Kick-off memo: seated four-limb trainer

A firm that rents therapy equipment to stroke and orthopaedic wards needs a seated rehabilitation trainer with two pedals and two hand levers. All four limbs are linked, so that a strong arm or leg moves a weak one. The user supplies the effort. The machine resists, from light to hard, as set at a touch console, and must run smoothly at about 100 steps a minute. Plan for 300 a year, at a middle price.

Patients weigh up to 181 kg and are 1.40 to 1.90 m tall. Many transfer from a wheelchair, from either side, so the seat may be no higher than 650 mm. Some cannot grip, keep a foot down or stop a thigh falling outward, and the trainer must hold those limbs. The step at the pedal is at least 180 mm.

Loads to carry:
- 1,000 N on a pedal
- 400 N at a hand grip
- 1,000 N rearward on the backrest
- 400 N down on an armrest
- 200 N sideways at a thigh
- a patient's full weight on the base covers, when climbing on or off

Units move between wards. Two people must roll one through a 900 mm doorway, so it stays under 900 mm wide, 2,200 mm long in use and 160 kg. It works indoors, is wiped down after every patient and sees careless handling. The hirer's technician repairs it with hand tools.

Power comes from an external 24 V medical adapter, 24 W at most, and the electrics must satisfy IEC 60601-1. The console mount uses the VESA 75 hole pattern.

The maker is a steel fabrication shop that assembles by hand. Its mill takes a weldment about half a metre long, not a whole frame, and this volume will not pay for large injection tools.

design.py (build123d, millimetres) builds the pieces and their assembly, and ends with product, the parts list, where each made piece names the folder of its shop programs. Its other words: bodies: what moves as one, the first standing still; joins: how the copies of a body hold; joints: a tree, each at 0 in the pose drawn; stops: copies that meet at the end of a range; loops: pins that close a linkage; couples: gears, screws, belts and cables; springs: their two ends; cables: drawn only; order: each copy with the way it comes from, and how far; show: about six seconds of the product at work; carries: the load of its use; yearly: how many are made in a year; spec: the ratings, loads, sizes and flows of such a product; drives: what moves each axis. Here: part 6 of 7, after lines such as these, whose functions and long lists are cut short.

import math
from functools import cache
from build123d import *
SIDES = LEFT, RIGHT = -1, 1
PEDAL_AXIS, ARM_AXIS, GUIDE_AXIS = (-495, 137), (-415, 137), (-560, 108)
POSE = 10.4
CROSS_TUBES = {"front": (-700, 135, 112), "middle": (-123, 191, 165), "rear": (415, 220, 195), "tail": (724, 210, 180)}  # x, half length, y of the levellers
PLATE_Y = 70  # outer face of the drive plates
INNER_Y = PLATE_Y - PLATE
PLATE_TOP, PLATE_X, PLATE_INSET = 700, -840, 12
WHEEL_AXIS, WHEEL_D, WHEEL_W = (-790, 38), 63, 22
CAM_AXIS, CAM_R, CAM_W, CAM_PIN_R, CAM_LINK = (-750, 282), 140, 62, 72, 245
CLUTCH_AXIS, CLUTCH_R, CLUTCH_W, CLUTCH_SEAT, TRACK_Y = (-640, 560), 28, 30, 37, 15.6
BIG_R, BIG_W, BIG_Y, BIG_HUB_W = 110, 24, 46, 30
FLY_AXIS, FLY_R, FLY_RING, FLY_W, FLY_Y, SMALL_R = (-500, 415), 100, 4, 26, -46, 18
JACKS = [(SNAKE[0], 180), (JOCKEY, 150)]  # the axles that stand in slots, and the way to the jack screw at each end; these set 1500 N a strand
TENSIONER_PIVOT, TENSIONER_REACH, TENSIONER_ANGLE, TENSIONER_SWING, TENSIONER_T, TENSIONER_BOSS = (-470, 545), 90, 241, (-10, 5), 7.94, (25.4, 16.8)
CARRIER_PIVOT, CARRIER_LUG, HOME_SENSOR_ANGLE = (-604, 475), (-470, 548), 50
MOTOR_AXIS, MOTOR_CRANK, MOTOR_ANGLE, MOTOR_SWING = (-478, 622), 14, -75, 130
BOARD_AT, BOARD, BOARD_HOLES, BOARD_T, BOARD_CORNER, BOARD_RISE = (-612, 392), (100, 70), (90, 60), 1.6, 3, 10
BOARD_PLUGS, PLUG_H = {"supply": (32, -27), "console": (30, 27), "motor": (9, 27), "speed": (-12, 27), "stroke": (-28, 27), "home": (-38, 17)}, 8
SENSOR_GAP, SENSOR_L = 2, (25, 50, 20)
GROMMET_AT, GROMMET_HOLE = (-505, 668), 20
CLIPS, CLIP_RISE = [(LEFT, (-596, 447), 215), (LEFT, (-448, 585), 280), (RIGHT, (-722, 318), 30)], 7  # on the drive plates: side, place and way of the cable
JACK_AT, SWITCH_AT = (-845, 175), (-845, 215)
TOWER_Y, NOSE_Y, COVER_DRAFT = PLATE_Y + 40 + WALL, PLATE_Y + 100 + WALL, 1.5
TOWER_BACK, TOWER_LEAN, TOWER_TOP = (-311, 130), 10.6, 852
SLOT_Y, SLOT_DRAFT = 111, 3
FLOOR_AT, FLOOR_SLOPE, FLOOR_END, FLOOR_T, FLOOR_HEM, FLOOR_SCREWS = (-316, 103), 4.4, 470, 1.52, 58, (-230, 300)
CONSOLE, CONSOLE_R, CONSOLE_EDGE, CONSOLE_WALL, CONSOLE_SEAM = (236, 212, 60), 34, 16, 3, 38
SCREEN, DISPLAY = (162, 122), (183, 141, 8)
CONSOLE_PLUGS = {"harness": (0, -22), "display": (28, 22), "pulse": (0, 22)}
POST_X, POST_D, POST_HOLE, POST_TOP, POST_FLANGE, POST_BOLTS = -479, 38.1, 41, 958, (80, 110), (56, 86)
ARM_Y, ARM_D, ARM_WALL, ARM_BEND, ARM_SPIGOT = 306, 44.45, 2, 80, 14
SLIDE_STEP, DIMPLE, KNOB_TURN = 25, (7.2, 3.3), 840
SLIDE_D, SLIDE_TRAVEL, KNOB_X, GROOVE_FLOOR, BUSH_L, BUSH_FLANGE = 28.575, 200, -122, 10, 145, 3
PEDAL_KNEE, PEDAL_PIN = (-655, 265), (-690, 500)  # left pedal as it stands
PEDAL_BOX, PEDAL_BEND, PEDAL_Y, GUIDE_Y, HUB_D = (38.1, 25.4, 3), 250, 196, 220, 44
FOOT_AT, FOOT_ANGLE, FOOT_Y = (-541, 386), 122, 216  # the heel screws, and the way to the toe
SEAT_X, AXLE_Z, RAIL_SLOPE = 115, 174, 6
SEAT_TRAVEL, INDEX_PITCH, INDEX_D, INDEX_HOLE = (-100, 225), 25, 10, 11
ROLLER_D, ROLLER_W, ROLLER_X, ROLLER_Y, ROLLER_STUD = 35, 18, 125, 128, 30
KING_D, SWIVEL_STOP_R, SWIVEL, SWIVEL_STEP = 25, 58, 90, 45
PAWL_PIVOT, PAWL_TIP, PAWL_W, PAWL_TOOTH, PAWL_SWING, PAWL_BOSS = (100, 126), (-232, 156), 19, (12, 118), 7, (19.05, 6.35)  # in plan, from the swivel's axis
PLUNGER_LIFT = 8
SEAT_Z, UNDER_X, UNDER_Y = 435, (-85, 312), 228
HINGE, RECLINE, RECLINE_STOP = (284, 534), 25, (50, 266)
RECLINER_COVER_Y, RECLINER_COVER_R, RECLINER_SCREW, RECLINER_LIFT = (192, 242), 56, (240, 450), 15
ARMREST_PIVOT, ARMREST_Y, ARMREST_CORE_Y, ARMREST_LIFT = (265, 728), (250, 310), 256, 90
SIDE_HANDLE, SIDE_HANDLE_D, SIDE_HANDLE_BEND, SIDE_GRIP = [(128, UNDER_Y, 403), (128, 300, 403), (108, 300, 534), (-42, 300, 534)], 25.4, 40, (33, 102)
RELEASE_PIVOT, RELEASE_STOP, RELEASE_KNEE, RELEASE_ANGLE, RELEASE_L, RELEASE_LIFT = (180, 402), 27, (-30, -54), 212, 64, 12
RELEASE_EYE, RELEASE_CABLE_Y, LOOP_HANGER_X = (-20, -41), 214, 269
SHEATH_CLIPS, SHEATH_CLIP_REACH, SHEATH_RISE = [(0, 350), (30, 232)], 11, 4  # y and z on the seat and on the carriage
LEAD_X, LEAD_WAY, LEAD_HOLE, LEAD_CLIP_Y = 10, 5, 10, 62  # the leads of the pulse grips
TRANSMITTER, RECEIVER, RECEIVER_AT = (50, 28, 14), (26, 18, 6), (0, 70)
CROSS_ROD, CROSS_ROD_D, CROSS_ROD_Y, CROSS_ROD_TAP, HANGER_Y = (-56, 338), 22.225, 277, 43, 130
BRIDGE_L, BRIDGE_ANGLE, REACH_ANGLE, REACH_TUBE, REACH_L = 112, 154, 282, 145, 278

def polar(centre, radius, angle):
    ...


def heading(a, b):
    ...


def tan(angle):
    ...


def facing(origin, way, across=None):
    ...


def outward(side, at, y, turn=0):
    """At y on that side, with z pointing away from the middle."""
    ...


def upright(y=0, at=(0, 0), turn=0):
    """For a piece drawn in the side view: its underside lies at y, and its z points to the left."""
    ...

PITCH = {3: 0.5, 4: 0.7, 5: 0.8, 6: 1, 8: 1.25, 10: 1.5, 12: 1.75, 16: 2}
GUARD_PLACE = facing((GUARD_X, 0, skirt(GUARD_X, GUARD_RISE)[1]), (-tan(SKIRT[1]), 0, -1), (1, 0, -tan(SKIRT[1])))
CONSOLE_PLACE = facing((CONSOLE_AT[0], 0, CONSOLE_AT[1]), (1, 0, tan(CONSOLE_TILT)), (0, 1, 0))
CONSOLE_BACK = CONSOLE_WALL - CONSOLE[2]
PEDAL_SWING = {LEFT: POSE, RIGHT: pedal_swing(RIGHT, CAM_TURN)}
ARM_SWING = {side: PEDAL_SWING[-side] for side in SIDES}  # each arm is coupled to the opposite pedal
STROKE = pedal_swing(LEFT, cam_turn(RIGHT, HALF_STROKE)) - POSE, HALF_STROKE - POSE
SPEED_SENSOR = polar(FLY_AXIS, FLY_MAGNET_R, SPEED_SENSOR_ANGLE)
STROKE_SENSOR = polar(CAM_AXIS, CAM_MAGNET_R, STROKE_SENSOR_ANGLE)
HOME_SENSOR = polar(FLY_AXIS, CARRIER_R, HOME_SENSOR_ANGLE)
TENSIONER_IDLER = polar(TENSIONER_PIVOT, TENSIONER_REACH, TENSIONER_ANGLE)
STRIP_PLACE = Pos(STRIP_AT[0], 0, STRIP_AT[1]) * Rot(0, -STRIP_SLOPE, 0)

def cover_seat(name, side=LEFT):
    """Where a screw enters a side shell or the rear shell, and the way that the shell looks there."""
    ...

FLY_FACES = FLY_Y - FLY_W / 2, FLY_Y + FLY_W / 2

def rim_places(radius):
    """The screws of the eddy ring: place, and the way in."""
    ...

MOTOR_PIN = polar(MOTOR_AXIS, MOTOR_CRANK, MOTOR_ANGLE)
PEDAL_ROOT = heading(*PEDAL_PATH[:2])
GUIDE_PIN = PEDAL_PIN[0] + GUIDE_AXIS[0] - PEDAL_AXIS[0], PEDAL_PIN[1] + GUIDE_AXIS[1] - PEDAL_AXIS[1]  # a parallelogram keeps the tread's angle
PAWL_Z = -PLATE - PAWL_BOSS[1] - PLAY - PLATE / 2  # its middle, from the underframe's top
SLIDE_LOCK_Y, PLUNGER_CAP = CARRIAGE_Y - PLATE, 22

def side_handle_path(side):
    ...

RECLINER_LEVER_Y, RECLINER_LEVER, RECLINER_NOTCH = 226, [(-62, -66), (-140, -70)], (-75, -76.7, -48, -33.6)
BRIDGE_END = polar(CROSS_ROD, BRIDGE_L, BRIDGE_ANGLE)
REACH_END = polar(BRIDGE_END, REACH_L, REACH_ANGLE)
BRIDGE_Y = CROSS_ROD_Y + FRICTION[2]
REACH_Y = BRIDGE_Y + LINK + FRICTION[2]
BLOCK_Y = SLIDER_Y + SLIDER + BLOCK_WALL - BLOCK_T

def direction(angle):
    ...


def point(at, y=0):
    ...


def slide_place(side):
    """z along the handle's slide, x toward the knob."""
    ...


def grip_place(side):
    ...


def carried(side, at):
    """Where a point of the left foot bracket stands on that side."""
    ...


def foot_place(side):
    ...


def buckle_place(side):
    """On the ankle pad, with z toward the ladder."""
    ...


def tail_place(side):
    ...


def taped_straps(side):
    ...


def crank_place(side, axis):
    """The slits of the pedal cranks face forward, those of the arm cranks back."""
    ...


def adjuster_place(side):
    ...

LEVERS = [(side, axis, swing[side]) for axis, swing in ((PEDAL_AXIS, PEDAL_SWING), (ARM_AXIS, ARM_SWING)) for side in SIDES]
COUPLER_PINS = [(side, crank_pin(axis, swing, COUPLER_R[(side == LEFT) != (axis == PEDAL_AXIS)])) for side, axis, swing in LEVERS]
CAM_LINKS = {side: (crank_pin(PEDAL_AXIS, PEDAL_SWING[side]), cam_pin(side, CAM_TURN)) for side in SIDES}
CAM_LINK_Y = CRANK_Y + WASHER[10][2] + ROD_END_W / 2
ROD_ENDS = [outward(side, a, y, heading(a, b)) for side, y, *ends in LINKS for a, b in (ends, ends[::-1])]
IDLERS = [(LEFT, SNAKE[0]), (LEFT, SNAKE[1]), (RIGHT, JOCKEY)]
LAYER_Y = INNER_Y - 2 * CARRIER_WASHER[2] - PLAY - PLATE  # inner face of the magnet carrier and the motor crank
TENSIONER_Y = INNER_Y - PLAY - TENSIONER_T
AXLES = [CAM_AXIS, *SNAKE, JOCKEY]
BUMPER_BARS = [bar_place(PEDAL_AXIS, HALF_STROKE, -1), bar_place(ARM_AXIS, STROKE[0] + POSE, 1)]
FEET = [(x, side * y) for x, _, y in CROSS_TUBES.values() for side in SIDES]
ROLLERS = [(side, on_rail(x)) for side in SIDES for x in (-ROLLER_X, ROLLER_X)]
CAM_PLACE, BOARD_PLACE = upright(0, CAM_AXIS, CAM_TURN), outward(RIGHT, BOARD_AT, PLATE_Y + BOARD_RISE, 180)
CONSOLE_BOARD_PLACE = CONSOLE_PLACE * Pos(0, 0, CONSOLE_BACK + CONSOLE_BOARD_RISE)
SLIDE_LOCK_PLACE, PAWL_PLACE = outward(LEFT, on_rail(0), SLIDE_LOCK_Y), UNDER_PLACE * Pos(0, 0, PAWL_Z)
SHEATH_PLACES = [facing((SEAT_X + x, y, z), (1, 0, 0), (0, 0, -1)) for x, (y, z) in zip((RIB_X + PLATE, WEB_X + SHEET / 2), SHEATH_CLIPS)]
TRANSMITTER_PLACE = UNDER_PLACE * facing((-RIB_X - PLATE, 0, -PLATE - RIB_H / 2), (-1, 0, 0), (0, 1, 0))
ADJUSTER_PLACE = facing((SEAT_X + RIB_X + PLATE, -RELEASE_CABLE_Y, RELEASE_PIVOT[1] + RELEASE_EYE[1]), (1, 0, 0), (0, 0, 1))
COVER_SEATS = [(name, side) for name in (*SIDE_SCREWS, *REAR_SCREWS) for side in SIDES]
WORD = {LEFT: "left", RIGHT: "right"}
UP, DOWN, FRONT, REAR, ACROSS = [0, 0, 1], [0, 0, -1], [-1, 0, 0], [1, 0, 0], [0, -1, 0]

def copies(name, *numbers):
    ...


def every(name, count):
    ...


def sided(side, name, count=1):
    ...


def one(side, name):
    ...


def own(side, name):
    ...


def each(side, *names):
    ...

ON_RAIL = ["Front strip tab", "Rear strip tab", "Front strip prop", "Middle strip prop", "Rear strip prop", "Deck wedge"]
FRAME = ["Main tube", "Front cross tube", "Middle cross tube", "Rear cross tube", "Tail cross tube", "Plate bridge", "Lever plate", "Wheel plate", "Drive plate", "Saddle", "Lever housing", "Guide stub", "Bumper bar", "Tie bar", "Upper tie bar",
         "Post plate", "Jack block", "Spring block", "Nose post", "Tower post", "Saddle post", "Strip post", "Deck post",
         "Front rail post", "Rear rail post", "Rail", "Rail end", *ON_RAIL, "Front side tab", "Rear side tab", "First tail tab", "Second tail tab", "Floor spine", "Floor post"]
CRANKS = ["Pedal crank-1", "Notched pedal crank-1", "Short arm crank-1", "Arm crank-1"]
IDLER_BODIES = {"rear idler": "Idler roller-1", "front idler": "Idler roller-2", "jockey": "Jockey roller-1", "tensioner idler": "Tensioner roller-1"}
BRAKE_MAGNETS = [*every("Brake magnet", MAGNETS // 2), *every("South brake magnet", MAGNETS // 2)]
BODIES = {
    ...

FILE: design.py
    "release lever": ["Release lever-1", "Release grip-1", "Release screw-1", "Release lock nut-1"],
    "recliner lever": ["Recliner rod-1", "Recliner lever-1", "Recliner grip-1", "Rod collar-1", "Collar set screw-1"],
    "backrest": ["Back pan-1", "Back rib-1", "Back hoop-1", *every("Spring lug", 2), "Back foam-1", "Back cover-1", "Back piping-1", "Head piping-1", "Back panel-1", "Back pocket-1", *every("Recliner lock screw", 6), *every("Recliner lock", 2),
                 *every("Armrest doubler", 2), *every("Armrest post", 2), *every("Armrest stop pin", 2), *every("Armrest washer", 2), *every("Armrest shim", 2), *every("Armrest screw", 2)],
}
for n, (side, word) in enumerate(WORD.items(), 1):
    lever = lambda k: [CRANKS[k - 1], *[f"{name}-{k}" for name in ("Lever shaft", "Crank pinch screw", "Coupler pin", "Coupler clip", "Hub pinch screw")], *copies("Lever bearing inner ring", 2 * k - 1, 2 * k)]
    link = lambda k: [*copies("Rod end", 2 * k - 1, 2 * k), *copies("Rod lock nut", 2 * k - 1, 2 * k)]
    BODIES |= {
        f"{word} pedal lever": [*lever(n), *each(side, "Pedal hub", "Hub cap", "Pedal tongue", "Pedal arm", "Pedal pin hub"), *sided(side, "Pedal bearing outer ring", 2), f"Rod end ball-{2 * n - 1}", f"Link washer-{3 * n - 2}", f"Link screw-{2 * n - 1}"],
        f"{word} arm lever": [*lever(n + 2), own(side, "arm lever"), *each(side, "Arm plug", "Knob boss", "Slide bush", "Slide collar", "Slide collar screw")],
        f"{word} coupler": [f"Coupler-{n}", *copies("Coupler bush", n, 5 - n)],
        f"{word} cam link": [f"Cam link-{n}", *link(n)],
        f"{word} guide link": [f"Guide link-{n}", *link(n + 2)],
        f"{word} foot plate": [*sided(side, "Foot cheek", 2), *each(side, "Foot sole", "Foot tray", "Pedal pin", "Pedal pin sleeve", "Pedal pin washer", "Pedal pin nut", "Guide pin", "Cheek screw", "Link spacer", "Link nut", "Instep strap", "Instep flap", "Instep tape"),
                               *each(side, "Ankle rivet", "Ankle pad", "Ratchet buckle"), f"Hook tape-{4 * n - 2}", *sided(side, "Pad rivet", 2), f"Rod end ball-{2 * n + 4}",
                               *[own(side, f"ankle {name}") for name in ("plate", "strap", "webbing")], *sided(side, "Tray screw", 4), *sided(side, "Tray nut", 4), *sided(side, "Instep rivet", 4),
                               *sided(side, "Pedal bearing inner ring", 2), *sided(side, "Pedal shim", 2)],
        f"{word} handle": [*each(side, "Slide bar", "Handle head", "Head pin", "Handle tube", "Hand grip", "Grip cap", "Cap set screw", "Glove pad", "Glove band", "Wrist cuff", "Tail tape"),
                           own(side, "glove tail"), *copies("Hook tape", 4 * n - 3, 4 * n)],
        f"{word} knob": each(side, "Wing knob"),
        f"{word} clutch": each(side, "Clutch pulley", "Roller clutch"),
        f"{word} wheel": each(side, "Transport wheel"),
        f"{word} armrest": [own(side, "armrest"), *each(side, "Armrest core", "Armrest shelf", "Armrest lug", "Adjuster rod", "Armrest roller", "Roller set screw")],  # roller and rod turn in the lug to set its tilt
        f"{word} bridge link": [f"Bridge link-{n}", f"Link bush-{2 * n - 1}", f"Stabiliser screw-{2 * n}", f"Stabiliser nut-{n}", f"Link spring-{2 * n}", *copies("Friction washer", 4 * n - 1, 4 * n)],
        f"{word} reach link": [*each(side, "Reach tube", "Reach plug", "Reach slider", "Collar block"), f"Link bush-{2 * n}", *sided(side, "Slider screw", 2)],
        f"{word} thigh collar": [*each(side, "Collar rod", "Collar spring", "Collar grip", "Grip pin", "Thigh collar", "Thigh pad", "Thigh strap"), f"Hook tape-{4 * n - 1}"],
    }

# ---- Joins
# Screws in the drive, the pedals and the seat that have no lock nut go in with medium thread locker; only the support knobs go in dry, since staff unscrew them by hand.


def joined(how, first, *others):
    return [[first, other, how] for other in others]


def paired(how, first, second, count):
    return [[a, b, how] for a, b in zip(every(first, count), every(second, count))]


JOINS = [
    *joined("weld", "Main tube-1", "Front cross tube-1", "Middle cross tube-1", "Rear cross tube-1", "Tail cross tube-1", *every("Plate bridge", 4), *every("Floor spine", 2), *every("Floor post", 4)),
    *joined("weld", "Middle cross tube-1", *every("Front rail post", 2), *every("Front side tab", 2)),
    *joined("weld", "Rear cross tube-1", *every("Rear rail post", 2), *every("Rear side tab", 2)),
    *joined("weld", "Tail cross tube-1", *every("First tail tab", 2), *every("Second tail tab", 2), *every("Deck post", 2)),
    *[[f"{name} cross tube-1", f"Rivet nut-{2 * k + i}", "crimp"] for k, name in enumerate(("Front", "Middle", "Rear", "Tail")) for i in (1, 2)],
    *paired("snap", "Lever housing", "Housing circlip", 4),
    *[[name, f"Lever shaft-{k}", "clamp"] for names in (CRANKS, [*every("Pedal hub", 2), *every("Arm plug", 2)]) for k, name in enumerate(names, 1)],
    *joined("weld", "Drive plate-1", "Lever plate-1", "Wheel plate-1", "Post plate-1", "Upper tie bar-1"), *joined("weld", "Drive plate-2", "Spring block-1"),
    *joined("weld", "Wheel plate-2", "Lap nut-1"), *joined("press", "Wheel plate-2", "Lap pin-1"), *joined("weld", "Lever plate-2", *copies("Lap nut", 2, 3, 4)), *joined("press", "Lever plate-2", "Lap pin-2"),
    *[[f"Plate bridge-{k}", f"Plate bridge-{k + 2}", "weld"] for k in (1, 2)],
    *joined("weld", "Tensioner arm-1", "Tensioner boss-1"), *joined("press", "Tensioner arm-1", "Spring pin-1"),
    *[[f"Lever shaft-{(k + 1) // 2}", f"Lever bearing inner ring-{k}", "press"] for k in range(1, 9)],
    *[[name, f"Coupler pin-{k}", "press"] for k, name in enumerate(CRANKS, 1)], *paired("snap", "Coupler pin", "Coupler clip", 4),
    *joined("press", "Cam-1", *every("Cam bearing outer ring", 2)), *joined("glue", "Cam-1", "Cam magnet-1"),
    *paired("press", "Clutch pulley", "Roller clutch", 2),
    *joined("press", "Clutch shaft-1", "Key-1", *copies("Spindle bearing inner ring", 1, 2)),
    *joined("press", "Flywheel shaft-1", "Key-2", *copies("Spindle bearing inner ring", 3, 4)),
    *joined("press", "Flywheel-1", "Eddy ring-1"), *joined("glue", "Flywheel-1", "Flywheel magnet-1"),
    *joined("weld", "Magnet shoe-1", "Magnet carrier-1"), *joined("glue", "Magnet shoe-1", *BRAKE_MAGNETS), *joined("glue", "Magnet carrier-1", "Home magnet-1"),
    *paired("snap", "Drive plate", "Grommet", 2), *joined("snap", "Post flange-1", "Grommet-3"), *joined("snap", "Console bracket-1", "Grommet-4"),
    *joined("glue", "Drive plate-1", *every("Cable clip", 2)), *joined("glue", "Drive plate-2", "Cable clip-3"), *joined("snap", "Right nose shell-1", "Power switch-1"), *joined("glue", "Rear shell-1", "Lid-1", *every("Deck bar", 2)),
    *joined("weld", "Post-1", "Post flange-1", "Post collar-1", "Console bracket-1"), *joined("press", "Console bracket-1", *every("Board standoff", 4)),
    *joined("glue", "Console front-1", "Display-1", *every("Console boss", 4)),
    *joined("weld", "Swivel disc-1", *every("Carriage side", 2), *every("Carriage web", 2)), *joined("weld", "Carriage side-1", "Lock boss-1"),
    *[join for n in (1, 2) for join in joined("weld", f"Lock gusset-{n}", "Carriage side-1", "Lock boss-1", f"Carriage axle-{n}")],
    *joined("weld", "Underframe-1", "King pin-1", "Swivel stop pin-1", "Pawl boss-1", "Front rib-1", "Rear rib-1", *every("Claw boss", 4), "Left side handle-1", "Right side handle-1", *every("Loop hanger", 2), *every("Rod hanger", 2), *every("Recliner bracket", 2)),
    *joined("press", "Rear loop-1", *every("Loop plug", 2)), *joined("glue", "Release lever-1", "Release grip-1"),
    *joined("glue", "Swivel pawl-1", "Pawl grip-1"), *joined("press", "Swivel pawl-1", "Pawl spring pin-1"), *joined("press", "Underframe-1", "Anchor pin-1"), *joined("snap", "Underframe-1", *every("Lead grommet", 2)),
    *joined("glue", "Front rib-1", "Pulse transmitter-1", *every("Lead clip", 2)), *joined("glue", "Console back-1", "Pulse receiver-1"),
    *joined("press", "Seat pan-1", *every("Pan stud", 4)), *joined("glue", "Cushion foam-1", "Seat pan-1", "Cushion cover-1"), *joined("sew", "Cushion cover-1", "Cushion piping-1", *every("Cushion welt", 2)),
    *joined("weld", "Recliner rod-1", "Recliner lever-1"), *joined("glue", "Recliner lever-1", "Recliner grip-1"),
    *joined("weld", "Back rib-1", "Back hoop-1"), *joined("weld", "Back pan-1", "Back rib-1", "Back hoop-1", *every("Spring lug", 2), *every("Armrest doubler", 2), *every("Armrest post", 2)), *joined("glue", "Back pan-1", "Back foam-1", "Back panel-1"),
    *joined("glue", "Back foam-1", "Back cover-1"), *joined("sew", "Back cover-1", "Back piping-1", "Head piping-1"), *joined("sew", "Back panel-1", "Back pocket-1"),
    *[join for how, first, second in (
        *[("weld", "Rail", name) for name in ("Front rail post", "Rear rail post", "Rail end", *ON_RAIL)], ("weld", "Saddle", "Strip post"),
        ("weld", "Pedal hub", "Pedal tongue"), ("weld", "Pedal arm", "Pedal tongue"),
        ("weld", "Pedal arm", "Pedal hub"), ("weld", "Pedal arm", "Pedal pin hub"), ("glue", "Pedal hub", "Hub cap"),
        ("press", "Handle head", "Head pin"), ("weld", "Handle head", "Handle tube"), ("glue", "Handle tube", "Hand grip"),
        ("glue", "Hand grip", "Glove pad"), ("sew", "Glove pad", "Glove band"), ("sew", "Glove band", "Wrist cuff"), ("glue", "Side grip", "Grip plate"),
        ("weld", "Recliner bracket", "Recline stop nut"), ("weld", "Recliner bracket", "Spring arbor"),
        ("weld", "Armrest doubler", "Armrest post"), ("press", "Armrest post", "Armrest stop pin"), ("weld", "Armrest core", "Armrest lug"), ("weld", "Armrest core", "Armrest shelf"),
        ("press", "Reach tube", "Reach plug"), ("weld", "Collar rod", "Thigh collar"), ("press", "Collar rod", "Grip pin"), ("glue", "Thigh collar", "Thigh pad"), ("sew", "Thigh pad", "Thigh strap")) for join in paired(how, first, second, 2)],
]

for n, side in enumerate(SIDES, 1):
    through = [*copies("Lever housing", n, n + 2), f"Guide stub-{n}", *sided(side, "Plate bridge", 2)]
    JOINS += [
        *joined("weld", f"Lever plate-{n}", "Front cross tube-1", f"Wheel plate-{n}", *every("Bumper bar", 2), "Tie bar-2", *through), *joined("weld", f"Wheel plate-{n}", "Front cross tube-1", "Tie bar-1"),
        *joined("weld", f"Saddle-{n}", *through, *sided(side, "Saddle post", 4)), *joined("weld", f"Drive plate-{n}", *sided(side, "Nose post", 2), *sided(side, "Tower post", 2), *sided(side, "Jack block", 2)),
        *joined("press", f"Coupler-{n}", *copies("Coupler bush", n, 5 - n)), *joined("glue", own(side, "tower shell"), own(side, "trim")), *joined("glue", own(side, "strip"), f"Strip bar-{n}"),
        *joined("weld", own(side, "arm lever"), *each(side, "Arm plug", "Knob boss")),
        *joined("press", f"Pedal pin hub-{n}", *sided(side, "Pedal bearing outer ring", 2)), *joined("sew", f"Ankle pad-{n}", own(side, "ankle webbing")),
        *[[band, tape, "sew"] for band, tape in zip((f"Glove band-{n}", own(side, "ankle webbing"), f"Thigh strap-{n}", f"Wrist cuff-{n}"), sided(side, "Hook tape", 4))],
        *joined("sew", own(side, "glove tail"), *each(side, "Glove band", "Tail tape")),
        *joined("sew", f"Instep strap-{n}", f"Instep tape-{n}"), *joined("clamp", f"Ratchet buckle-{n}", own(side, "ankle strap")),
        *joined("weld", f"Carriage side-{n}", *every("Carriage web", 2), *every("Carriage axle", 2)), *joined("weld", f"Foot sole-{n}", *sided(side, "Foot cheek", 2)),
        *joined("glue", own(side, "side handle"), *each(side, "Side grip", "Lead bush")), *joined("press", own(side, "side handle"), f"Grip plug-{n}"), *joined("glue", f"Armrest core-{n}", own(side, "armrest")),
        *joined("press", f"Bridge link-{n}", f"Link bush-{2 * n - 1}"), *joined("press", f"Reach tube-{n}", f"Link bush-{2 * n}"),
    ]

# ---- Joints


def hinge(name, on, moves, at, y=0, axis=ACROSS, **more):
    return {"name": name, "type": "hinge", "on": on, "moves": moves, "at": list(point(at, y)), "axis": list(axis), **more}


def slide(name, on, moves, place, travel, **more):
    return {"name": name, "type": "slide", "on": on, "moves": moves, "at": list(place.position), "axis": along(place), "range": list(travel), **more}


def along(place, sign=1):
    return list(place.z_axis.direction * sign)


def loop(first, second, at, y=0):
    return {"between": [first, second], "at": list(point(at, y)), "axis": ACROSS}


def stop(joint, at, first, second):
    return {"joint": joint, "at": at, "between": [first, second]}


BACKWARD, SEAT_BACK = [0, 1, 0], {"release lever": RELEASE_LIFT, "seat slide": 150}
SLIDE_PLACE = facing(point((SEAT_X, AXLE_Z)), direction(RAIL_SLOPE))
JOINTS = [
    hinge("stroke", "frame", "left pedal lever", PEDAL_AXIS, -PLATE_Y, range=list(STROKE), holds_by="posed"),  # the user works it; let go, the levers' weight takes it on to the bumpers
    hinge("right pedal", "frame", "right pedal lever", PEDAL_AXIS, PLATE_Y),
    hinge("cam", "frame", "cam", CAM_AXIS),
    hinge("clutch shaft", "frame", "clutch shaft", CLUTCH_AXIS),
    hinge("flywheel", "frame", "flywheel", FLY_AXIS),
    hinge("tensioner", "frame", "tensioner", TENSIONER_PIVOT, TENSIONER_Y, range=[0, TENSIONER_SWING[1]]),
    *[hinge(name, "frame", name, at, side * TRACK_Y) for name, (side, at) in zip(IDLER_BODIES, IDLERS)],
    hinge("tensioner idler", "tensioner", "tensioner idler", TENSIONER_IDLER, BIG_Y),
    hinge("load", "frame", "motor crank", MOTOR_AXIS, -INNER_Y, range=[0, MOTOR_SWING]),
    hinge("magnet link", "motor crank", "magnet link", MOTOR_PIN, -LAYER_Y),
    hinge("magnet carrier", "frame", "magnet carrier", CARRIER_PIVOT, -LAYER_Y),
    slide("seat slide", "frame", "carriage", SLIDE_PLACE, SEAT_TRAVEL, after={"release lever": RELEASE_LIFT}, holds_by=["Slide lock pin-1", "Rail-1"]),
    *[hinge(f"roller {k}", "carriage", f"roller {k}", at, side * (ROLLER_Y + ROLLER_W / 2)) for k, (side, at) in enumerate(ROLLERS, 1)],
    slide("slide lock", "carriage", "slide lock", SLIDE_LOCK_PLACE, (-PLUNGER_LIFT, 0), holds_by=["Slide lock-1", "Slide lock pin-1"]),
    hinge("swivel lock", "seat", "swivel lock", (SEAT_X + PAWL_PIVOT[0], SEAT_Z + PAWL_Z), PAWL_PIVOT[1], DOWN, range=[0, PAWL_SWING]),
    hinge("swivel", "carriage", "seat", (SEAT_X, SEAT_Z), axis=UP, range=[-SWIVEL, SWIVEL], after={**SEAT_BACK, "left bridge link": 140, "right bridge link": 140, "swivel lock": PAWL_SWING}, holds_by=["Swivel pawl-1", "Swivel disc-1"]),
    hinge("release lever", "seat", "release lever", RELEASE_PIVOT, -UNDER_Y, BACKWARD, range=[0, RELEASE_LIFT], holds_by="hand"),
    hinge("recliner lever", "seat", "recliner lever", HINGE, axis=BACKWARD, range=[0, RECLINER_LIFT], holds_by="hand"),
    hinge("recline", "seat", "backrest", HINGE, axis=BACKWARD, range=[0, RECLINE], after={"recliner lever": RECLINER_LIFT}, holds_by=["Recliner lock-1", "Recliner base-1"]),
]
LOOPS = [loop("magnet link", "magnet carrier", CARRIER_LUG, -LAYER_Y)]
STOPS = [
    stop("stroke", STROKE[0], "Notched pedal crank-1", "Crank bumper-2"), stop("stroke", STROKE[1], "Pedal crank-1", "Crank bumper-1"),
    stop("tensioner", TENSIONER_SWING[1], "Spring pin-1", "Drive plate-2"),
    stop("seat slide", SEAT_TRAVEL[0], "Track roller-1", "Rail buffer-1"), stop("seat slide", SEAT_TRAVEL[1], "Track roller-2", "Rail bumper-1"),
    *[stop("slide lock", at, "Slide lock pin-1", "Slide lock-1") for at in (-PLUNGER_LIFT, 0)],
    *[stop("swivel lock", at, "Swivel pawl-1", "Front rib-1") for at in (0, PAWL_SWING)],
    *[stop("swivel", at, "Swivel stop pin-1", "Swivel disc-1") for at in (-SWIVEL, SWIVEL)],
    *[stop("release lever", at, "Release lever-1", "Release stop screw-1") for at in (0, RELEASE_LIFT)],
    *[stop("recliner lever", at, "Recliner lever-1", "Left recliner cover-1") for at in (0, RECLINER_LIFT)],
    *[stop("recline", at, "Back pan-1", "Recline stop screw-1") for at in (0, RECLINE)],
]
COUPLES = [
    {"follows": "left clutch", "drive": "cam", "between": ["Clutch pulley-1", "Cam-1"], "belt": "Left belt-1", "crossed": True},
    {"follows": "right clutch", "drive": "cam", "between": ["Clutch pulley-2", "Cam-1"], "belt": "Right belt-1"},
    {"follows": "rear idler", "drive": "cam", "between": ["Idler roller-1", "Cam-1"], "belt": "Left belt-1"},
    {"follows": "front idler", "drive": "cam", "between": ["Idler roller-2", "Cam-1"], "belt": "Left belt-1"},
    {"follows": "jockey", "drive": "cam", "between": ["Jockey roller-1", "Cam-1"], "belt": "Right belt-1", "crossed": True},
    {"follows": "flywheel", "drive": "clutch shaft", "between": ["Flywheel shaft-1", "Large pulley-1"], "belt": "Brake belt-1"},
    {"follows": "tensioner idler", "drive": "clutch shaft", "between": ["Tensioner roller-1", "Large pulley-1"], "belt": "Brake belt-1", "crossed": True},
    {"follows": "slide lock", "drive": "release lever", "ratio": -PLUNGER_LIFT / RELEASE_LIFT, "cable": True},
]
for n, (side, word) in enumerate(WORD.items(), 1):
    knob = slide_place(side) * facing((ARM_D / 2, 0, KNOB_X), (1, 0, 0))
    JOINTS += [
        hinge(f"{word} arm", "frame", f"{word} arm lever", ARM_AXIS, side * PLATE_Y),
        hinge(f"{word} coupler", f"{word} pedal lever", f"{word} coupler", COUPLER_PINS[n - 1][1]),
        hinge(f"{word} cam link", f"{word} pedal lever", f"{word} cam link", CAM_LINKS[side][0], side * CAM_LINK_Y),
        hinge(f"{word} foot plate", f"{word} pedal lever", f"{word} foot plate", carried(side, PEDAL_PIN), side * FOOT_Y),
        hinge(f"{word} guide link", "frame", f"{word} guide link", GUIDE_AXIS, side * GUIDE_Y),
        hinge(f"{word} clutch", "frame", f"{word} clutch", CLUTCH_AXIS, side * TRACK_Y),
        hinge(f"{word} wheel", "frame", f"{word} wheel", WHEEL_AXIS, side * (INNER_Y + WHEEL_W / 2)),
        {"name": f"{word} knob", "type": "screw", "on": f"{word} arm lever", "moves": f"{word} knob", "at": list(knob.position), "axis": along(knob), "pitch": PITCH[10], "range": [0, KNOB_TURN]},
        slide(f"{word} handle", f"{word} arm lever", f"{word} handle", slide_place(side), (0, SLIDE_TRAVEL), after={f"{word} knob": KNOB_TURN}, holds_by=each(side, "Wing knob", "Slide bar")),
        hinge(f"{word} armrest", "backrest", f"{word} armrest", ARMREST_PIVOT, side * ARMREST_CORE_Y, BACKWARD, range=[0, ARMREST_LIFT], holds_by="hand"),
        hinge(f"{word} bridge link", "seat", f"{word} bridge link", CROSS_ROD, side * BRIDGE_Y, BACKWARD, range=[-108, 142], after=SEAT_BACK, holds_by=[f"Friction washer-{4 * n - 3}", f"Bridge link-{n}"]),
        hinge(f"{word} reach link", f"{word} bridge link", f"{word} reach link", BRIDGE_END, side * REACH_Y, BACKWARD, range=[-20, 60], holds_by=[f"Friction washer-{4 * n - 1}", f"Reach tube-{n}"]),
        hinge(f"{word} thigh collar", f"{word} reach link", f"{word} thigh collar", REACH_END, side * BLOCK_Y, BACKWARD, range=[-14, 82], holds_by=each(side, "Collar spring", "Collar block")),
    ]
    LOOPS += [
        loop(f"{word} coupler", f"{WORD[-side]} arm lever", COUPLER_PINS[4 - n][1]),
        loop(f"{word} cam link", "cam", CAM_LINKS[side][1], side * CAM_LINK_Y),
        loop(f"{word} guide link", f"{word} foot plate", carried(side, GUIDE_PIN), side * GUIDE_Y),
    ]
    STOPS += [
        *[stop(f"{word} handle", at, *each(side, "Slide bar", "Wing knob")) for at in (0, SLIDE_TRAVEL)],
        stop(f"{word} armrest", 0, *each(side, "Adjuster rod", "Armrest stop pin")), stop(f"{word} armrest", ARMREST_LIFT, *each(side, "Armrest core", "Armrest stop pin")),
    ]

# ---- Order of assembly


def put(names, way=UP, travel=40):
    return {"put": [names] if isinstance(names, str) else names, "from": list(way), "travel": travel}


def led(names, *path):
    return {"put": [names] if isinstance(names, str) else names, "path": [list(move) for move in path]}


def first(*names):
    return {"put": list(names)}


def in_place(how, *names):
    return {"put": list(names), "in_place": how}


def group(name, *steps):
    return {"group": name, "steps": list(steps)}


def out(side, distance=1):
    return [0, side * distance, 0]


def bearing(use, number):
    return [f"{use} bearing {half} ring-{number}" for half in ("outer", "inner")]


def link_group(name, k):
    """A rod with its lock nuts and rod ends."""
    steps = [first(name)]
    for end in (2 * k - 1, 2 * k):
        way = -ROD_ENDS[end - 1].x_axis.direction
        steps += [put(f"Rod lock nut-{end}", way), put([f"Rod end-{end}", f"Rod end ball-{end}"], way)]
    return group(name, *steps)


def lever_box(n, side):
    """A weldment of 430 x 205 x 215, which the mill takes: both of its housings are bored there before it goes on the frame."""
    return group(f"lever box {n}", first(f"Lever plate-{n}"), put([*sided(side, "Plate bridge", 2), *copies("Lever housing", n, n + 2), f"Guide stub-{n}"], out(side), 120),
                 put(f"Saddle-{n}", out(side), 140), put([*sided(side, "Saddle post", 4), f"Strip post-{n}"], out(side)))


def plate_posts(side):
    return put([*sided(side, "Nose post", 2), *sided(side, "Tower post", 2)], out(side))


def frame_steps():
    """Two mandrels hold the bored lever boxes in line while the frame is welded, and its seams keep 40 from the housings. It is coated before anything else goes on."""
    yield first("Main tube-1")
    yield put([f"{name.title()} cross tube-1" for name in CROSS_TUBES], DOWN)
    yield put(every("Floor spine", 2))
    yield from (lever_box(n, side) for n, side in enumerate(SIDES, 1))
    for name in ("@lever box 1", "Wheel plate-1"):
        yield put(name)
    yield put([*every("Bumper bar", 2), *every("Tie bar", 2)], out(RIGHT))
    for name in ("@lever box 2", "Wheel plate-2"):
        yield put(name, out(RIGHT), 100)
    yield put(["Drive plate-1", *every("Lap nut", 4)], out(LEFT))
    yield put(["Post plate-1", "Upper tie bar-1", *sided(LEFT, "Jack block", 2)], out(RIGHT))
    yield put([copy for name in FRAME if name.endswith(("rail post", "side tab", "tail tab", "Deck post")) for copy in every(name, 2)])
    yield put(every("Rail", 2))
    yield put([copy for name in ON_RAIL for copy in every(name, 2)])
    yield put(every("Rail end", 2), direction(RAIL_SLOPE + 180), 20)
    for side in SIDES:
        yield put(sided(side, "Floor post", 2), out(side), 140)
    yield plate_posts(LEFT)
    yield put(every("Lap pin", 2), out(RIGHT))
    yield put(every("Rivet nut", len(FEET)), DOWN)
    yield put(every("Leveller", len(FEET)), DOWN, 60)
    for n, side in enumerate(SIDES, 1):
        for name in ("Wheel washer", "Transport wheel", "Wheel axle"):
            yield put(one(side, name), out(side), 60)
        yield put(f"Wheel lock nut-{n}", out(-side), 20)
        yield put(sided(side, "Crank bumper", 2), along(BUMPER_BARS[n - 1]), 20)


def cam_link_steps(n, side):
    yield put(f"Link washer-{3 * n - 1}", out(side), 60)
    yield link_group(f"Cam link-{n}", n)
    yield led(f"@Cam link-{n}", out(side, 2), (30, 0, 20), (320, 0, 200)) if side == LEFT else put(f"@Cam link-{n}", out(side), 80)
    yield put(f"Link washer-{3 * n - 2}", REAR, 250)
    yield put(f"Link washer-{3 * n}", FRONT, 200)
    yield put(sided(side, "Link screw", 2), out(side), 70)


def linkage_steps():
    for n in (1, 2):
        steps = [first(f"Coupler-{n}"), put(copies("Coupler bush", n, 5 - n), ACROSS)]
        for k in (n, 5 - n):
            side = LEVERS[k - 1][0]
            steps += [put(f"Coupler pin-{k}", out(side), 60), put(f"Coupler clip-{k}"), put(CRANKS[k - 1], out(side))]
        yield group(f"crank pair {n}", *steps)
    for n in (2, 1):
        yield led(f"@crank pair {n}", (0, 0, 230), out(RIGHT, 200))
    for k, (side, axis, _) in enumerate(LEVERS, 1):
        yield group(f"lever shaft {k}", first(f"Lever shaft-{k}"), put(bearing("Lever", 2 * k - 1), out(-side)), put(bearing("Lever", 2 * k), out(side), 70))
        yield put(f"@lever shaft {k}", out(side), 220)
        yield put(f"Housing circlip-{k}", out(side), 60)
        yield led(f"Crank pinch screw-{k}", crank_place(side, axis).y_axis.direction * 47, out(side, 22), (0, 0, 150), out(RIGHT, 200))
    yield group("cam", first("Cam-1"), put("Cam magnet-1", out(LEFT)), put(bearing("Cam", 1), out(LEFT)), put("Cam spacer-1", out(RIGHT), 80), put(bearing("Cam", 2), out(RIGHT)))
    yield put("@cam", FRONT, 300)
    yield put("Cam sleeve-1", FRONT, 200)
    yield put("Cam axle-1", out(LEFT), 160)
    yield put("Cam sleeve-2", out(RIGHT), 60)
    yield put("Axle washer-1", out(LEFT))
    yield put("Axle screw-1", out(LEFT))
    yield from cam_link_steps(1, LEFT)


def idler_steps():
    for k, (side, _) in enumerate(IDLERS, 1):
        pulley = [f"Idler {half}-{k}" if side == LEFT else f"Jockey {half}-1" for half in ("roller", "core")]
        yield group(f"idler {k}", first(f"Idler axle-{k}"), put(pulley, out(side), 80), put(f"Idler sleeve-{k}", out(side)))
        yield put(f"@idler {k}", out(RIGHT), 180)
        yield put(f"Axle washer-{k + 1}", out(LEFT))
        yield put(f"Axle screw-{k + 1}", out(LEFT))


def jack_steps(side):
    return [put(sided(side, f"Jack {name}", 2)[k], direction(way), 70) for k, (_, way) in enumerate(JACKS) for name in ("lock nut", "screw")]


def cap_steps(side):
    return put(sided(side, "Bearing cap", 2), out(side)), put(sided(side, "Bearing cap screw", 6), out(side))


def brake_steps():
    """The drive is built up on the left plate. The endless belts go on over the free ends of the shafts, and the right plate shuts them in."""
    yield from cap_steps(LEFT)
    yield group("magnet carrier", first("Magnet carrier-1"), put("Magnet shoe-1", out(RIGHT)), put(BRAKE_MAGNETS, out(RIGHT)), put("Home magnet-1", out(LEFT)))
    for name in ("Carrier washer-1", "Carrier washer-2", "@magnet carrier", "Carrier washer-3"):
        yield put(name, out(RIGHT), 150)
    yield put(["Gear motor-1", "Gear motor output-1"], out(LEFT))
    for names in (["Pivot screw-1", *every("Motor screw", 4)], "Motor crank-1"):
        yield put(names, out(RIGHT), 20)
    yield put("Pivot lock nut-1", out(LEFT))
    yield put("Motor crank set screw-1", direction(MOTOR_ANGLE + 180), 15)
    for names in ("Magnet link-1", every("Magnet link screw", 2)):
        yield put(names, out(RIGHT), 20)
    yield from idler_steps()
    yield from jack_steps(LEFT)
    yield group("flywheel", first("Flywheel-1"), put(["Eddy ring-1", "Flywheel magnet-1"], out(LEFT)),
                *[put(f"Eddy ring screw-{k}", along(outward(RIGHT, FLY_AXIS, 0) * facing(*place), -1), 20) for k, place in enumerate(rim_places(FLY_R), 1)])
    for n in (1, 2):
        yield group(f"clutch {n}", first(f"Clutch pulley-{n}"), put(f"Roller clutch-{n}", out(RIGHT)))
    for k, name, wheels in ((2, "Flywheel", ["@flywheel"]), (1, "Clutch", ["Large pulley-1", "@clutch 2", "Clutch washer-1", "@clutch 1"])):
        yield group(f"{name} shaft", first(f"{name} shaft-1"), put(f"Key-{k}", REAR), *[put(names, out(LEFT), 160) for names in (*wheels, f"{name} sleeve-1", bearing("Spindle", 2 * k - 1))],
                    put(bearing("Spindle", 2 * k), out(RIGHT)))
        yield put(f"@{name} shaft", out(RIGHT), 180)
    yield in_place("wound", "Left belt-1", "Right belt-1", "Brake belt-1")
    yield from cam_link_steps(2, RIGHT)
    yield group("tensioner", first("Tensioner arm-1"), *[put(names, out(LEFT), 60) for names in ("Tensioner boss-1", ["Spring pin-1", "Tensioner roller-1", "Tensioner core-1"], "Tensioner washer-1", "Tensioner idler screw-1")])
    yield group("right plate", first("Drive plate-2"), put([*sided(RIGHT, "Jack block", 2), "Spring block-1"], out(LEFT)), plate_posts(RIGHT),
                *jack_steps(RIGHT), put("@tensioner", out(LEFT)), put("Tensioner axle-1", out(LEFT), 60), put("Tensioner lock nut-1", out(RIGHT)),
                put("Spring lock nut-1"), put("Spring eye bolt-1", UP, 60), put("Tensioner spring-1", out(LEFT)), put("Spring lock nut-2", DOWN))
    yield put("@right plate", out(RIGHT), 120)
    yield put([*every("Lap washer", 4), *sided(RIGHT, "Axle washer", len(AXLES))], out(RIGHT))
    yield put([*every("Lap screw", 4), *every("Top screw", 2), *sided(RIGHT, "Axle screw", len(AXLES))], out(RIGHT))
    yield from cap_steps(RIGHT)
    yield put(["Speed sensor-1", "Stroke sensor-1", "Home sensor-1", "Grommet-1", *every("Cable clip", 2)], out(LEFT), 60)
    yield put(every("Sensor lock nut", 3), out(LEFT))
    for names in ([*every("Board spacer", 4), "Grommet-2", "Cable clip-3"], "Lower board-1", every("Board screw", 4)):
        yield put(names, out(RIGHT))


def carriage_steps():
    rail = direction(RAIL_SLOPE)
    yield put("Slot floor-1", direction(FLOOR_SLOPE), 1100)
    steps = [first("Swivel disc-1"), put(every("Carriage web", 2), DOWN), *[put(one(side, "Carriage side"), out(side)) for side in SIDES],
             put([*every("Carriage axle", 2), "Lock boss-1"], out(LEFT), 280), put(every("Lock gusset", 2), out(LEFT)),
             put("Swivel ring-1"), put(every("Ring screw", 3)), put("Sheath clip-2", REAR), put("Sheath clip screw-2", REAR)]
    for side in SIDES:
        yield put(sided(side, "Floor screw", 2), out(side))
        steps.append(put(sided(side, "Roller lock nut", 2), out(side)))
        steps += [put([f"Track roller{half}-{k}" for half in ("", " stud")], out(side), 80) for k in (2 + side, 3 + side)]
    yield group("carriage", *steps)
    yield put(every("Rail buffer", 2), rail, 720)
    yield put("@carriage", rail, 580)
    yield led(["Slide lock-1", "Slide lock pin-1"], out(RIGHT, 110), (0, 0, 130), (500, 0, 0))
    for n, side in enumerate(SIDES, 1):
        yield group(f"rail stop {n}", first(f"Stop block-{n}"), put(f"Rail bumper-{n}", -Vector(rail)))
        yield put(f"@rail stop {n}", rail, 70)
        yield put(f"Stop block screw-{n}", out(side))


def console_steps():
    front, back = along(CONSOLE_PLACE), along(CONSOLE_PLACE, -1)
    yield group("post", first("Post flange-1"), put("Post-1"), put("Post collar-1", UP, 120), put("Console bracket-1"), put(every("Board standoff", 4), back), put("Grommet-3", DOWN), put("Grommet-4", UP, 15))
    yield put("@post")
    yield put(every("Post screw", 4))
    yield put("Console board-1", front)
    yield put(copies("Board screw", 5, 6, 7, 8), front)
    yield put("Console back-1", back, 80)
    yield put(every("Console mount screw", 4), back)
    yield put("Pulse receiver-1", front)
    yield group("bezel", first("Console front-1"), put(["Display-1", *every("Console boss", 4)], back, 60))
    yield put("@bezel", front, 80)
    yield put(every("Console case screw", 4), back)


def cover_steps():
    yield put("Nose guard-1", -GUARD_PLACE.x_axis.direction, 200)
    yield put(every("Guard screw", 2), along(GUARD_PLACE), 20)
    yield group("nose", first("Right nose shell-1"), put(["Supply socket-1", "Power switch-1"], out(RIGHT)), put("Socket nut-1", out(LEFT)))
    for side in SIDES:
        yield put(sided(side, "Tie spacer", 2), direction(TOWER_LEAN))
        yield put(own(side, "tower shell"), out(side), 250)
        yield put([own(side, "nose shell") if side == LEFT else "@nose", one(side, "Hub shell")], out(side), 250)
        yield put(own(side, "trim"), out(side), 150)
        yield put(sided(side, "Front cover screw", 8), out(side))
        yield put(sided(side, "Tower back screw", 2), direction(TOWER_LEAN))
        yield put(own(side, "side shell"), out(side), 120)
        yield group(f"{WORD[side]} strip", first(own(side, "strip")), put(one(side, "Strip bar"), along(STRIP_PLACE, -1), 70))
        yield led(f"@{WORD[side]} strip", Vector(along(STRIP_PLACE)) * 70, out(side, 250))
        yield put(sided(side, "Strip screw", 2), STRIP_PLACE.z_axis.direction * tan(SLOT_DRAFT) + Vector(out(-side)), 20)
    yield group("tail", first("Rear shell-1"), put("Lid-1"), put(every("Deck bar", 2), DOWN, 350))
    yield put("@tail", UP, 350)
    for k, (name, side) in enumerate(COVER_SEATS, 1):
        yield put(f"Base cover screw-{k}", cover_seat(name, side)[1])


def sew_tape(n, side, k):
    place, *line = taped_straps(side)[k]
    return put(f"Hook tape-{4 * n - 3 + k}", along(place), 60)


def limb_steps(n, side):
    foot, tread, rail, grip = foot_place(side), along(foot_place(side)), along(slide_place(side)), along(grip_place(side))
    root = direction(PEDAL_SWING[side] - POSE + PEDAL_ROOT)
    yield link_group(f"Guide link-{n}", n + 2)
    yield group(f"foot bracket {n}", first(f"Foot sole-{n}"), put(sided(side, "Foot cheek", 2), -Vector(tread)), put(own(side, "ankle plate"), tread), put(f"Foot tray-{n}", tread, 160),
                put(sided(side, "Tray screw", 4), tread), put(sided(side, "Tray nut", 4), -Vector(tread), 180))
    buckle = buckle_place(side)
    yield group(f"ankle strap {n}", first(f"Ankle pad-{n}"), put(own(side, "ankle webbing"), out(LEFT), 20), sew_tape(n, side, 1), put(f"Ratchet buckle-{n}", along(buckle)), put(sided(side, "Pad rivet", 2), along(buckle)),
                put(own(side, "ankle strap"), buckle.x_axis.direction * side, 90))
    yield group(f"pedal {n}", first(f"Pedal hub-{n}"), put(f"Pedal tongue-{n}", root), put(f"Pedal arm-{n}", root, 100), put(f"Pedal pin hub-{n}", out(side)), put(f"Hub cap-{n}", out(side)),
                put(bearing("Pedal", 2 * n - 1), out(-side)), put(f"Pedal pin sleeve-{n}", out(side), 90), put(bearing("Pedal", 2 * n), out(side)),
                put(f"Pedal shim-{2 * n - 1}", out(-side)), put(f"Pedal shim-{2 * n}", out(side)), put(f"@foot bracket {n}", tread, 200),
                put(f"Pedal pin-{n}", out(side), 120), put(f"Pedal pin washer-{n}", out(-side)), put(f"Pedal pin nut-{n}", out(-side)),
                put(f"@Guide link-{n}", FRONT, 120), put(each(side, "Link spacer", "Link nut"), FRONT, 80), put(f"Guide pin-{n}", out(side), 80), put(f"Cheek screw-{n}", out(-side)),
                *[put(f"Instep {name}-{n}", tread, 120) for name in ("flap", "tape", "strap")],
                put(sided(side, "Instep rivet", 4)[:2], along(foot * outward(LEFT, (0, 0), 0))), put(sided(side, "Instep rivet", 4)[2:], along(foot * outward(RIGHT, (0, 0), 0))),
                put(f"@ankle strap {n}", tread, 120), put(f"Ankle rivet-{n}", out(-side)))
    yield put(f"@pedal {n}", out(side), 200)
    yield put(f"Guide screw-{n}", out(side), 50)
    yield put(f"Hub pinch screw-{n}", direction(PEDAL_SWING[side] - 90), 60)
    knob = slide_place(side).x_axis.direction
    yield group(f"arm {n}", first(own(side, "arm lever")), put(f"Arm plug-{n}", out(-side), 90), put(f"Knob boss-{n}", knob), put(f"Slide bush-{n}", rail, 170), put(f"Slide collar-{n}", rail, 100),
                put(f"Slide collar screw-{n}", out(side)))
    yield put(f"@arm {n}", out(side), 120)
    yield put(f"Hub pinch screw-{n + 2}", direction(ARM_SWING[side] - 90), 60)
    yield group(f"handle {n}", first(f"Handle head-{n}"), put(f"Handle tube-{n}", knob), put(f"Slide bar-{n}", -Vector(rail)), put(f"Head pin-{n}", out(side), 60),
                put(f"Hand grip-{n}", grip, 170), put(f"Grip cap-{n}", grip), put(f"Cap set screw-{n}", out(LEFT)), put(f"Glove pad-{n}", out(-side), 60), in_place("wound", f"Glove band-{n}"), sew_tape(n, side, 0),
                in_place("wound", f"Wrist cuff-{n}", own(side, "glove tail")), sew_tape(n, side, 3), put(f"Tail tape-{n}", along(tail_place(side), -1), 60))
    yield put(f"@handle {n}", rail, 380)
    yield put(f"Wing knob-{n}", knob, 50)


def swivel_steps():
    steps = [first("Underframe-1"), put(["King pin-1", "Pawl boss-1", "Front rib-1", "Rear rib-1", *every("Claw boss", 4), *every("Loop hanger", 2), *every("Rod hanger", 2)], DOWN, 80),
             put(every("Recliner bracket", 2)), *[put(own(side, "side handle"), out(side)) for side in SIDES], put("Swivel stop pin-1", DOWN),
             *[put([one(side, "Recline stop nut"), one(-side, "Spring arbor")], out(-side)) for side in SIDES]]
    steps += [put("Anchor pin-1", DOWN), put(["Pulse transmitter-1", *every("Lead clip", 2)], FRONT, 90)]
    for side in SIDES:
        steps += [put(one(side, "Lead grommet"), out(-side)), put(one(side, "Side grip"), FRONT, 120), put(one(side, "Lead bush")), put(one(side, "Grip plug"), FRONT), put(one(side, "Grip plate"))]
    yield group("underframe", *steps, put("Release lever-1", DOWN, 100), put(["Release screw-1", "Release stop screw-1"], out(LEFT)), put("Release lock nut-1", out(RIGHT), 20), put("Release grip-1", direction(RELEASE_ANGLE), 90),
                put("Adjuster lock nut-1", REAR, 60), put("Cable adjuster-1", REAR, 60), put("Rear loop-1", REAR, 80), put(every("Loop plug", 2), FRONT, 20), put("Cross rod-1", out(LEFT), 600), put(every("Hanger set screw", 4), DOWN))
    yield put("@underframe", UP, 120)
    for name in ("Swivel washer-1", "King washer-1", "King nut-1"):
        yield led(name, (0, 0, -100), (320, 0, 0))
    for k, way in enumerate((FRONT, REAR), 1):
        yield led(f"Swivel claw-{k}", (0, 0, -110), Vector(way) * 200)
        yield led(copies("Claw screw", 2 * k - 1, 2 * k), (0, 0, -110), Vector(way) * 200)
    yield led("Swivel pawl-1", out(RIGHT, 30.5), (-400, 0, 0))
    for names, way in ((["Pawl screw-1", "Pawl spring pin-1"], DOWN), ("Pawl spring-1", DOWN), ("Pawl grip-1", FRONT)):
        yield put(names, way, 70)
    for name in ("Sheath clip-1", "Sheath clip screw-1"):
        yield led(name, (30, 0, 0), (0, 0, -15), (110, 0, 0), (0, 0, 300))


def seat_steps():
    yield group("cushion", first("Seat pan-1"), put(every("Pan stud", 4)), put("Cushion foam-1"), put("Cushion cover-1", UP, 160), put(["Cushion piping-1", *every("Cushion welt", 2)]))
    yield put("@cushion")
    for side in SIDES:
        for k, drop, away in ((1, 50, (-250, 0, 0)), (3, 92, out(side, 250))):
            yield led(f"Pan nut-{k + (side == RIGHT)}", (0, 0, -drop), away)
    steps = [first("Back pan-1"), *[put(one(side, name), out(side)) for side in SIDES for name in ("Armrest doubler", "Armrest post", "Spring lug")], *[put(f"Back {name}-1", FRONT, 150) for name in ("rib", "hoop")]]
    for side in SIDES:
        steps += [led(one(side, "Armrest stop pin"), out(-side, 37), (-120, 0, -60)), put(each(side, "Recliner lock", "Recliner base"), out(side)), put(sided(side, "Recliner lock screw", 3), out(-side))]
    yield group("backrest", *steps, put("Back foam-1", FRONT, 200), put("Back cover-1", FRONT, 200), put("Back piping-1", FRONT), put("Head piping-1", REAR), put("Back panel-1", REAR), put("Back pocket-1", REAR))
    yield put("@backrest", REAR, 200)
    yield group("recliner lever", first("Recliner rod-1"), put("Recliner lever-1", out(LEFT)))
    for side in SIDES:
        yield put([*sided(side, "Recliner base screw", 3), one(side, "Recline stop screw")], out(side))
        yield put(one(side, "Return spring"), out(side))
    yield put("@recliner lever", out(LEFT), 480)
    yield put("Recliner grip-1", direction(heading(*RECLINER_LEVER)), 72)
    yield put("Rod collar-1", out(RIGHT))
    yield put("Collar set screw-1")
    for n, side in enumerate(SIDES, 1):
        yield put(own(side, "recliner cover"), out(side), 70)
        yield put(f"Recliner cover screw-{n}", out(side), 60)
        yield group(f"armrest core {n}", first(f"Armrest core-{n}"), put(each(side, "Armrest lug", "Armrest shelf"), out(side)), *[put(one(side, name), along(adjuster_place(side), -1), 60) for name in ("Adjuster rod", "Armrest roller")],
                    put(f"Roller set screw-{n}", DOWN, 20))
        for name in (f"@armrest core {n}", *each(side, "Armrest washer", "Armrest shim", "Armrest screw"), own(side, "armrest")):
            yield put(name, out(side), 70)
        yield put(f"Support sleeve-{n}", out(side), 120)
        yield put(f"Support knob-{n}", DOWN, 20)
        for k, link in ((2 * n - 1, "Bridge link"), (2 * n, "Reach tube")):
            yield group(f"link {k}", first(f"{link}-{n}"), put(f"Link bush-{k}", out(side)))
            for name in (f"Friction washer-{2 * k - 1}", f"@link {k}", f"Friction washer-{2 * k}", f"Link spring-{k}", f"Stabiliser screw-{k}"):
                yield put(name, out(side), 80)
        yield put(f"Stabiliser nut-{n}", out(-side))
        yield put(f"Reach plug-{n}", direction(REACH_ANGLE + 180), 15)
        yield group(f"collar {n}", first(f"Thigh collar-{n}"), put(f"Collar rod-{n}", out(side)), put(f"Thigh pad-{n}", out(-side)), put(f"Thigh strap-{n}", FRONT), sew_tape(n, side, 2),
                    *[put(one(side, name), out(side), 100) for name in ("Collar block", "Collar spring", "Collar grip")], put(f"Grip pin-{n}", REAR),
                    put(f"Reach slider-{n}", direction(REACH_ANGLE + 180), 60), put(f"Slider screw-{2 * n}", out(side)))
        yield put(f"@collar {n}", direction(REACH_ANGLE), 80)
        yield put(f"Slider screw-{2 * n - 1}", out(side))


ORDER = [*frame_steps(), *linkage_steps(), *brake_steps(), *carriage_steps(), *console_steps(), *cover_steps(), *swivel_steps(), *limb_steps(1, LEFT), *limb_steps(2, RIGHT), *seat_steps()]

# ---- Electrics
# Supply: a medical-grade 24 V 2.5 A adapter, through the socket, the rocker switch and a 2 A fuse on the lower board.
# 24 V rail, 1 A at most: H-bridge DRV8871 (3.6 A peak) to the gear motor (0.6 A), by the motor cable, which also brings back its encoder.
# 5 V rail, 1 A, from a step-down converter on the lower board: its controller, the three Hall sensors and the encoder (40 mA),
#   and by the console harness (5 V, ground, two serial lines) the console board, the display (0.6 A) and the pulse receiver (15 mA).
# The speed sensor counts the flywheel's turns and the stroke sensor the steps, as the cam's magnet passes, each by its own cable to a controller input.
# The home sensor, on its own cable and input, sees a south pole until the magnet carrier is half lifted, and from there the north pole of the first brake magnet:
#   at power-up the motor turns back until the sensor is on, then forward until it lets go, and the encoder counts from there.
# A sleeved lead from each grip plate runs inside its handle to the pulse transmitter, which has its own cell and turns with the seat; the receiver's cable goes to an input of the console board.
# The user drives the levers and the motor only sets the magnets, so there is no stop button; the rocker switch cuts everything.
# The last cable is the seat release, with a loop between its two clips for the swivel: a 1.5 wire in a sheath that runs from the adjuster to the plunger, drawn in one diameter


def station(body, place, at=(0, 0, 0), way=(0, 0, 1)):
    start = (place * Pos(at)).position
    return [body, list(start), list((place * Pos(at) * Pos(way)).position - start)]


def via(*stations, body="frame"):
    return [[body, list(at), list(way)] for at, way in stations]


def plug(name, shift=0):
    return station("frame", BOARD_PLACE, (BOARD_PLUGS[name][0] + shift, BOARD_PLUGS[name][1], BOARD_T + PLUG_H))


def to_grommet(name, dx, dz):
    """From a plug on the lower board, up outside the right plate and in through its grommet."""
    x, (gx, gz) = plug(name)[1][0], GROMMET_AT
    return [plug(name), *via(((x, 103, 450), UP), ((gx - 28 + 2 * dx, 100 + dz, gz - 40), (1, 0, 2)), ((gx + dx, PLATE_Y + 5, gz + dz), ACROSS), ((gx + dx, INNER_Y - 5, gz + dz), ACROSS))]


def to_left(name, dx, dz):
    gx, gz = GROMMET_AT
    return [*to_grommet(name, dx, dz), *via(((gx + dx, 5 - INNER_Y, gz + dz), ACROSS), ((gx + dx, -PLATE_Y - 5, gz + dz), ACROSS))]


def cable(d, *through, finish="black rubber"):
    return {"d": d, "finish": finish, "through": list(through)}


def in_clip(k, shift=0):
    side, at, way = CLIPS[k]
    return point(polar(at, shift, way + 90), side * (PLATE_Y + CLIP_RISE)), direction(way)


def from_nose(at, dx, depth, shift):
    """From a terminal behind the right nose shell to the lower board."""
    end = plug("supply", shift)
    return [*via(((at[0] + dx, NOSE_Y - depth, at[1]), ACROSS), ((-790, 112, 255 + shift * 2), (2, -2, 2)), in_clip(2, shift), ((end[1][0] - 22, 102, end[1][2] - 14 + shift * 2), (3, 0, 2))), [*end[:2], ACROSS]]

def pulse_lead(side):
    root, knee, top, (_, y, z) = map(Vector, side_handle_path(side))
    down, inward = (knee - top).normalized(), out(-side)
    return [*via(((LEAD_X, y, z + SIDE_GRIP[0] / 2), DOWN), ((LEAD_X, y, z + 9), DOWN), ((LEAD_X + 16, y, z), REAR), (top - Vector(46, 0, 0), REAR), (top + down * 46, down), (knee - down * SIDE_HANDLE_BEND, down),
                 (knee + Vector(out(-side, SIDE_HANDLE_BEND)), inward), (root + Vector(out(-side, 12)), inward), ((-30, side * 108, 388), (-2, -side, 0)), body="seat"),
            *[station("seat", TRANSMITTER_PLACE, (side * x, 0, CLIP_RISE), (-side, 0, 0)) for x in (LEAD_CLIP_Y + 5, TRANSMITTER[0] / 2)]]


CABLES = [
    cable(1.8, *via(((JACK_AT[0] - 2, NOSE_Y - 13, JACK_AT[1]), ACROSS), ((JACK_AT[0] - 2, NOSE_Y - 35, (JACK_AT[1] + SWITCH_AT[1]) / 2), UP), ((SWITCH_AT[0] - 3, NOSE_Y - 17, SWITCH_AT[1]), BACKWARD)), finish="red plastic"),
    cable(1.8, *from_nose(SWITCH_AT, 3, 17, 1.25), finish="red plastic"),
    cable(1.8, *from_nose(JACK_AT, 2, 13, -1.25)),
    cable(4.5, *to_grommet("console", 3.5, 2.5), *via(((POST_X, 0, PLATE_TOP), UP), ((POST_X, 0, POST_TOP + 5), UP)), station("frame", CONSOLE_BOARD_PLACE, (*CONSOLE_PLUGS["harness"], BOARD_T + PLUG_H), DOWN)),
    cable(4, *to_left("motor", -2, 4), *via(((MOTOR_AXIS[0] - 90, -98, MOTOR_AXIS[1] + 24), (-1, 0, -1)), ((MOTOR_AXIS[0] - 74, -PLATE_Y - 14, MOTOR_AXIS[1]), REAR))),
    cable(3, *to_left("speed", -1, -4.5), *via(((-522, -103, 630), DOWN), ((-540, -104, 385), DOWN), (point(SPEED_SENSOR, FLY_FACES[0] - SENSOR_GAP - SENSOR_L[0] - 4), BACKWARD))),
    cable(3, *to_left("stroke", -4.5, -1), *via(((-530, -103, 630), DOWN), in_clip(0), ((-660, -102, 410), (-2, 0, -1)), (point(STROKE_SENSOR, -CAM_W / 2 - SENSOR_GAP - SENSOR_L[1] - 4), BACKWARD))),
    cable(3, *to_left("home", 3.5, -3), *via(((-478, -100, 652), (1, 0, -1)), in_clip(1), ((-436, -103, 525), DOWN), (point(HOME_SENSOR, -INNER_Y - SENSOR_L[2] - 4), BACKWARD))),
    cable(3, station("frame", CONSOLE_BOARD_PLACE, (*CONSOLE_PLUGS["display"], BOARD_T + PLUG_H)), station("frame", CONSOLE_PLACE, (56, 0, -CONSOLE_WALL - DISPLAY[2] - 3), REAR)),
    *[cable(1.5, *pulse_lead(side)) for side in SIDES],
    cable(3, station("frame", CONSOLE_BOARD_PLACE, (*CONSOLE_PLUGS["pulse"], BOARD_T + PLUG_H)), station("frame", CONSOLE_PLACE, (*RECEIVER_AT, CONSOLE_BACK + RECEIVER[2]), DOWN)),
    cable(5, station("release lever", upright(-RELEASE_CABLE_Y, RELEASE_PIVOT), (*RELEASE_EYE, 0), REAR), *[station("seat", ADJUSTER_PLACE, (0, 0, z)) for z in (-14, 23)],
          *via(((315, -150, 325), (-0.2, 1, 0)), ((280, -45, 392), (-0.3, 1, 0.2)), body="seat"), *[station("seat", SHEATH_PLACES[0], (x, 0, SHEATH_RISE), REAR) for x in (-7, 12)],
          *via(((228, -72, 300), (-1, -0.6, -0.1)), ((180, -45, 295), (-0.3, 1, 0)), body="carriage"), *[station("carriage", SHEATH_PLACES[1], (x, 0, SHEATH_RISE), REAR) for x in (-10, 10)],
          *via(((132, 8, 178), (-1, -1, -0.2)), body="carriage"), station("carriage", SLIDE_LOCK_PLACE, (0, 0, -26 - PLUNGER_CAP)), station("slide lock", SLIDE_LOCK_PLACE, (0, 0, -24.5))),
]
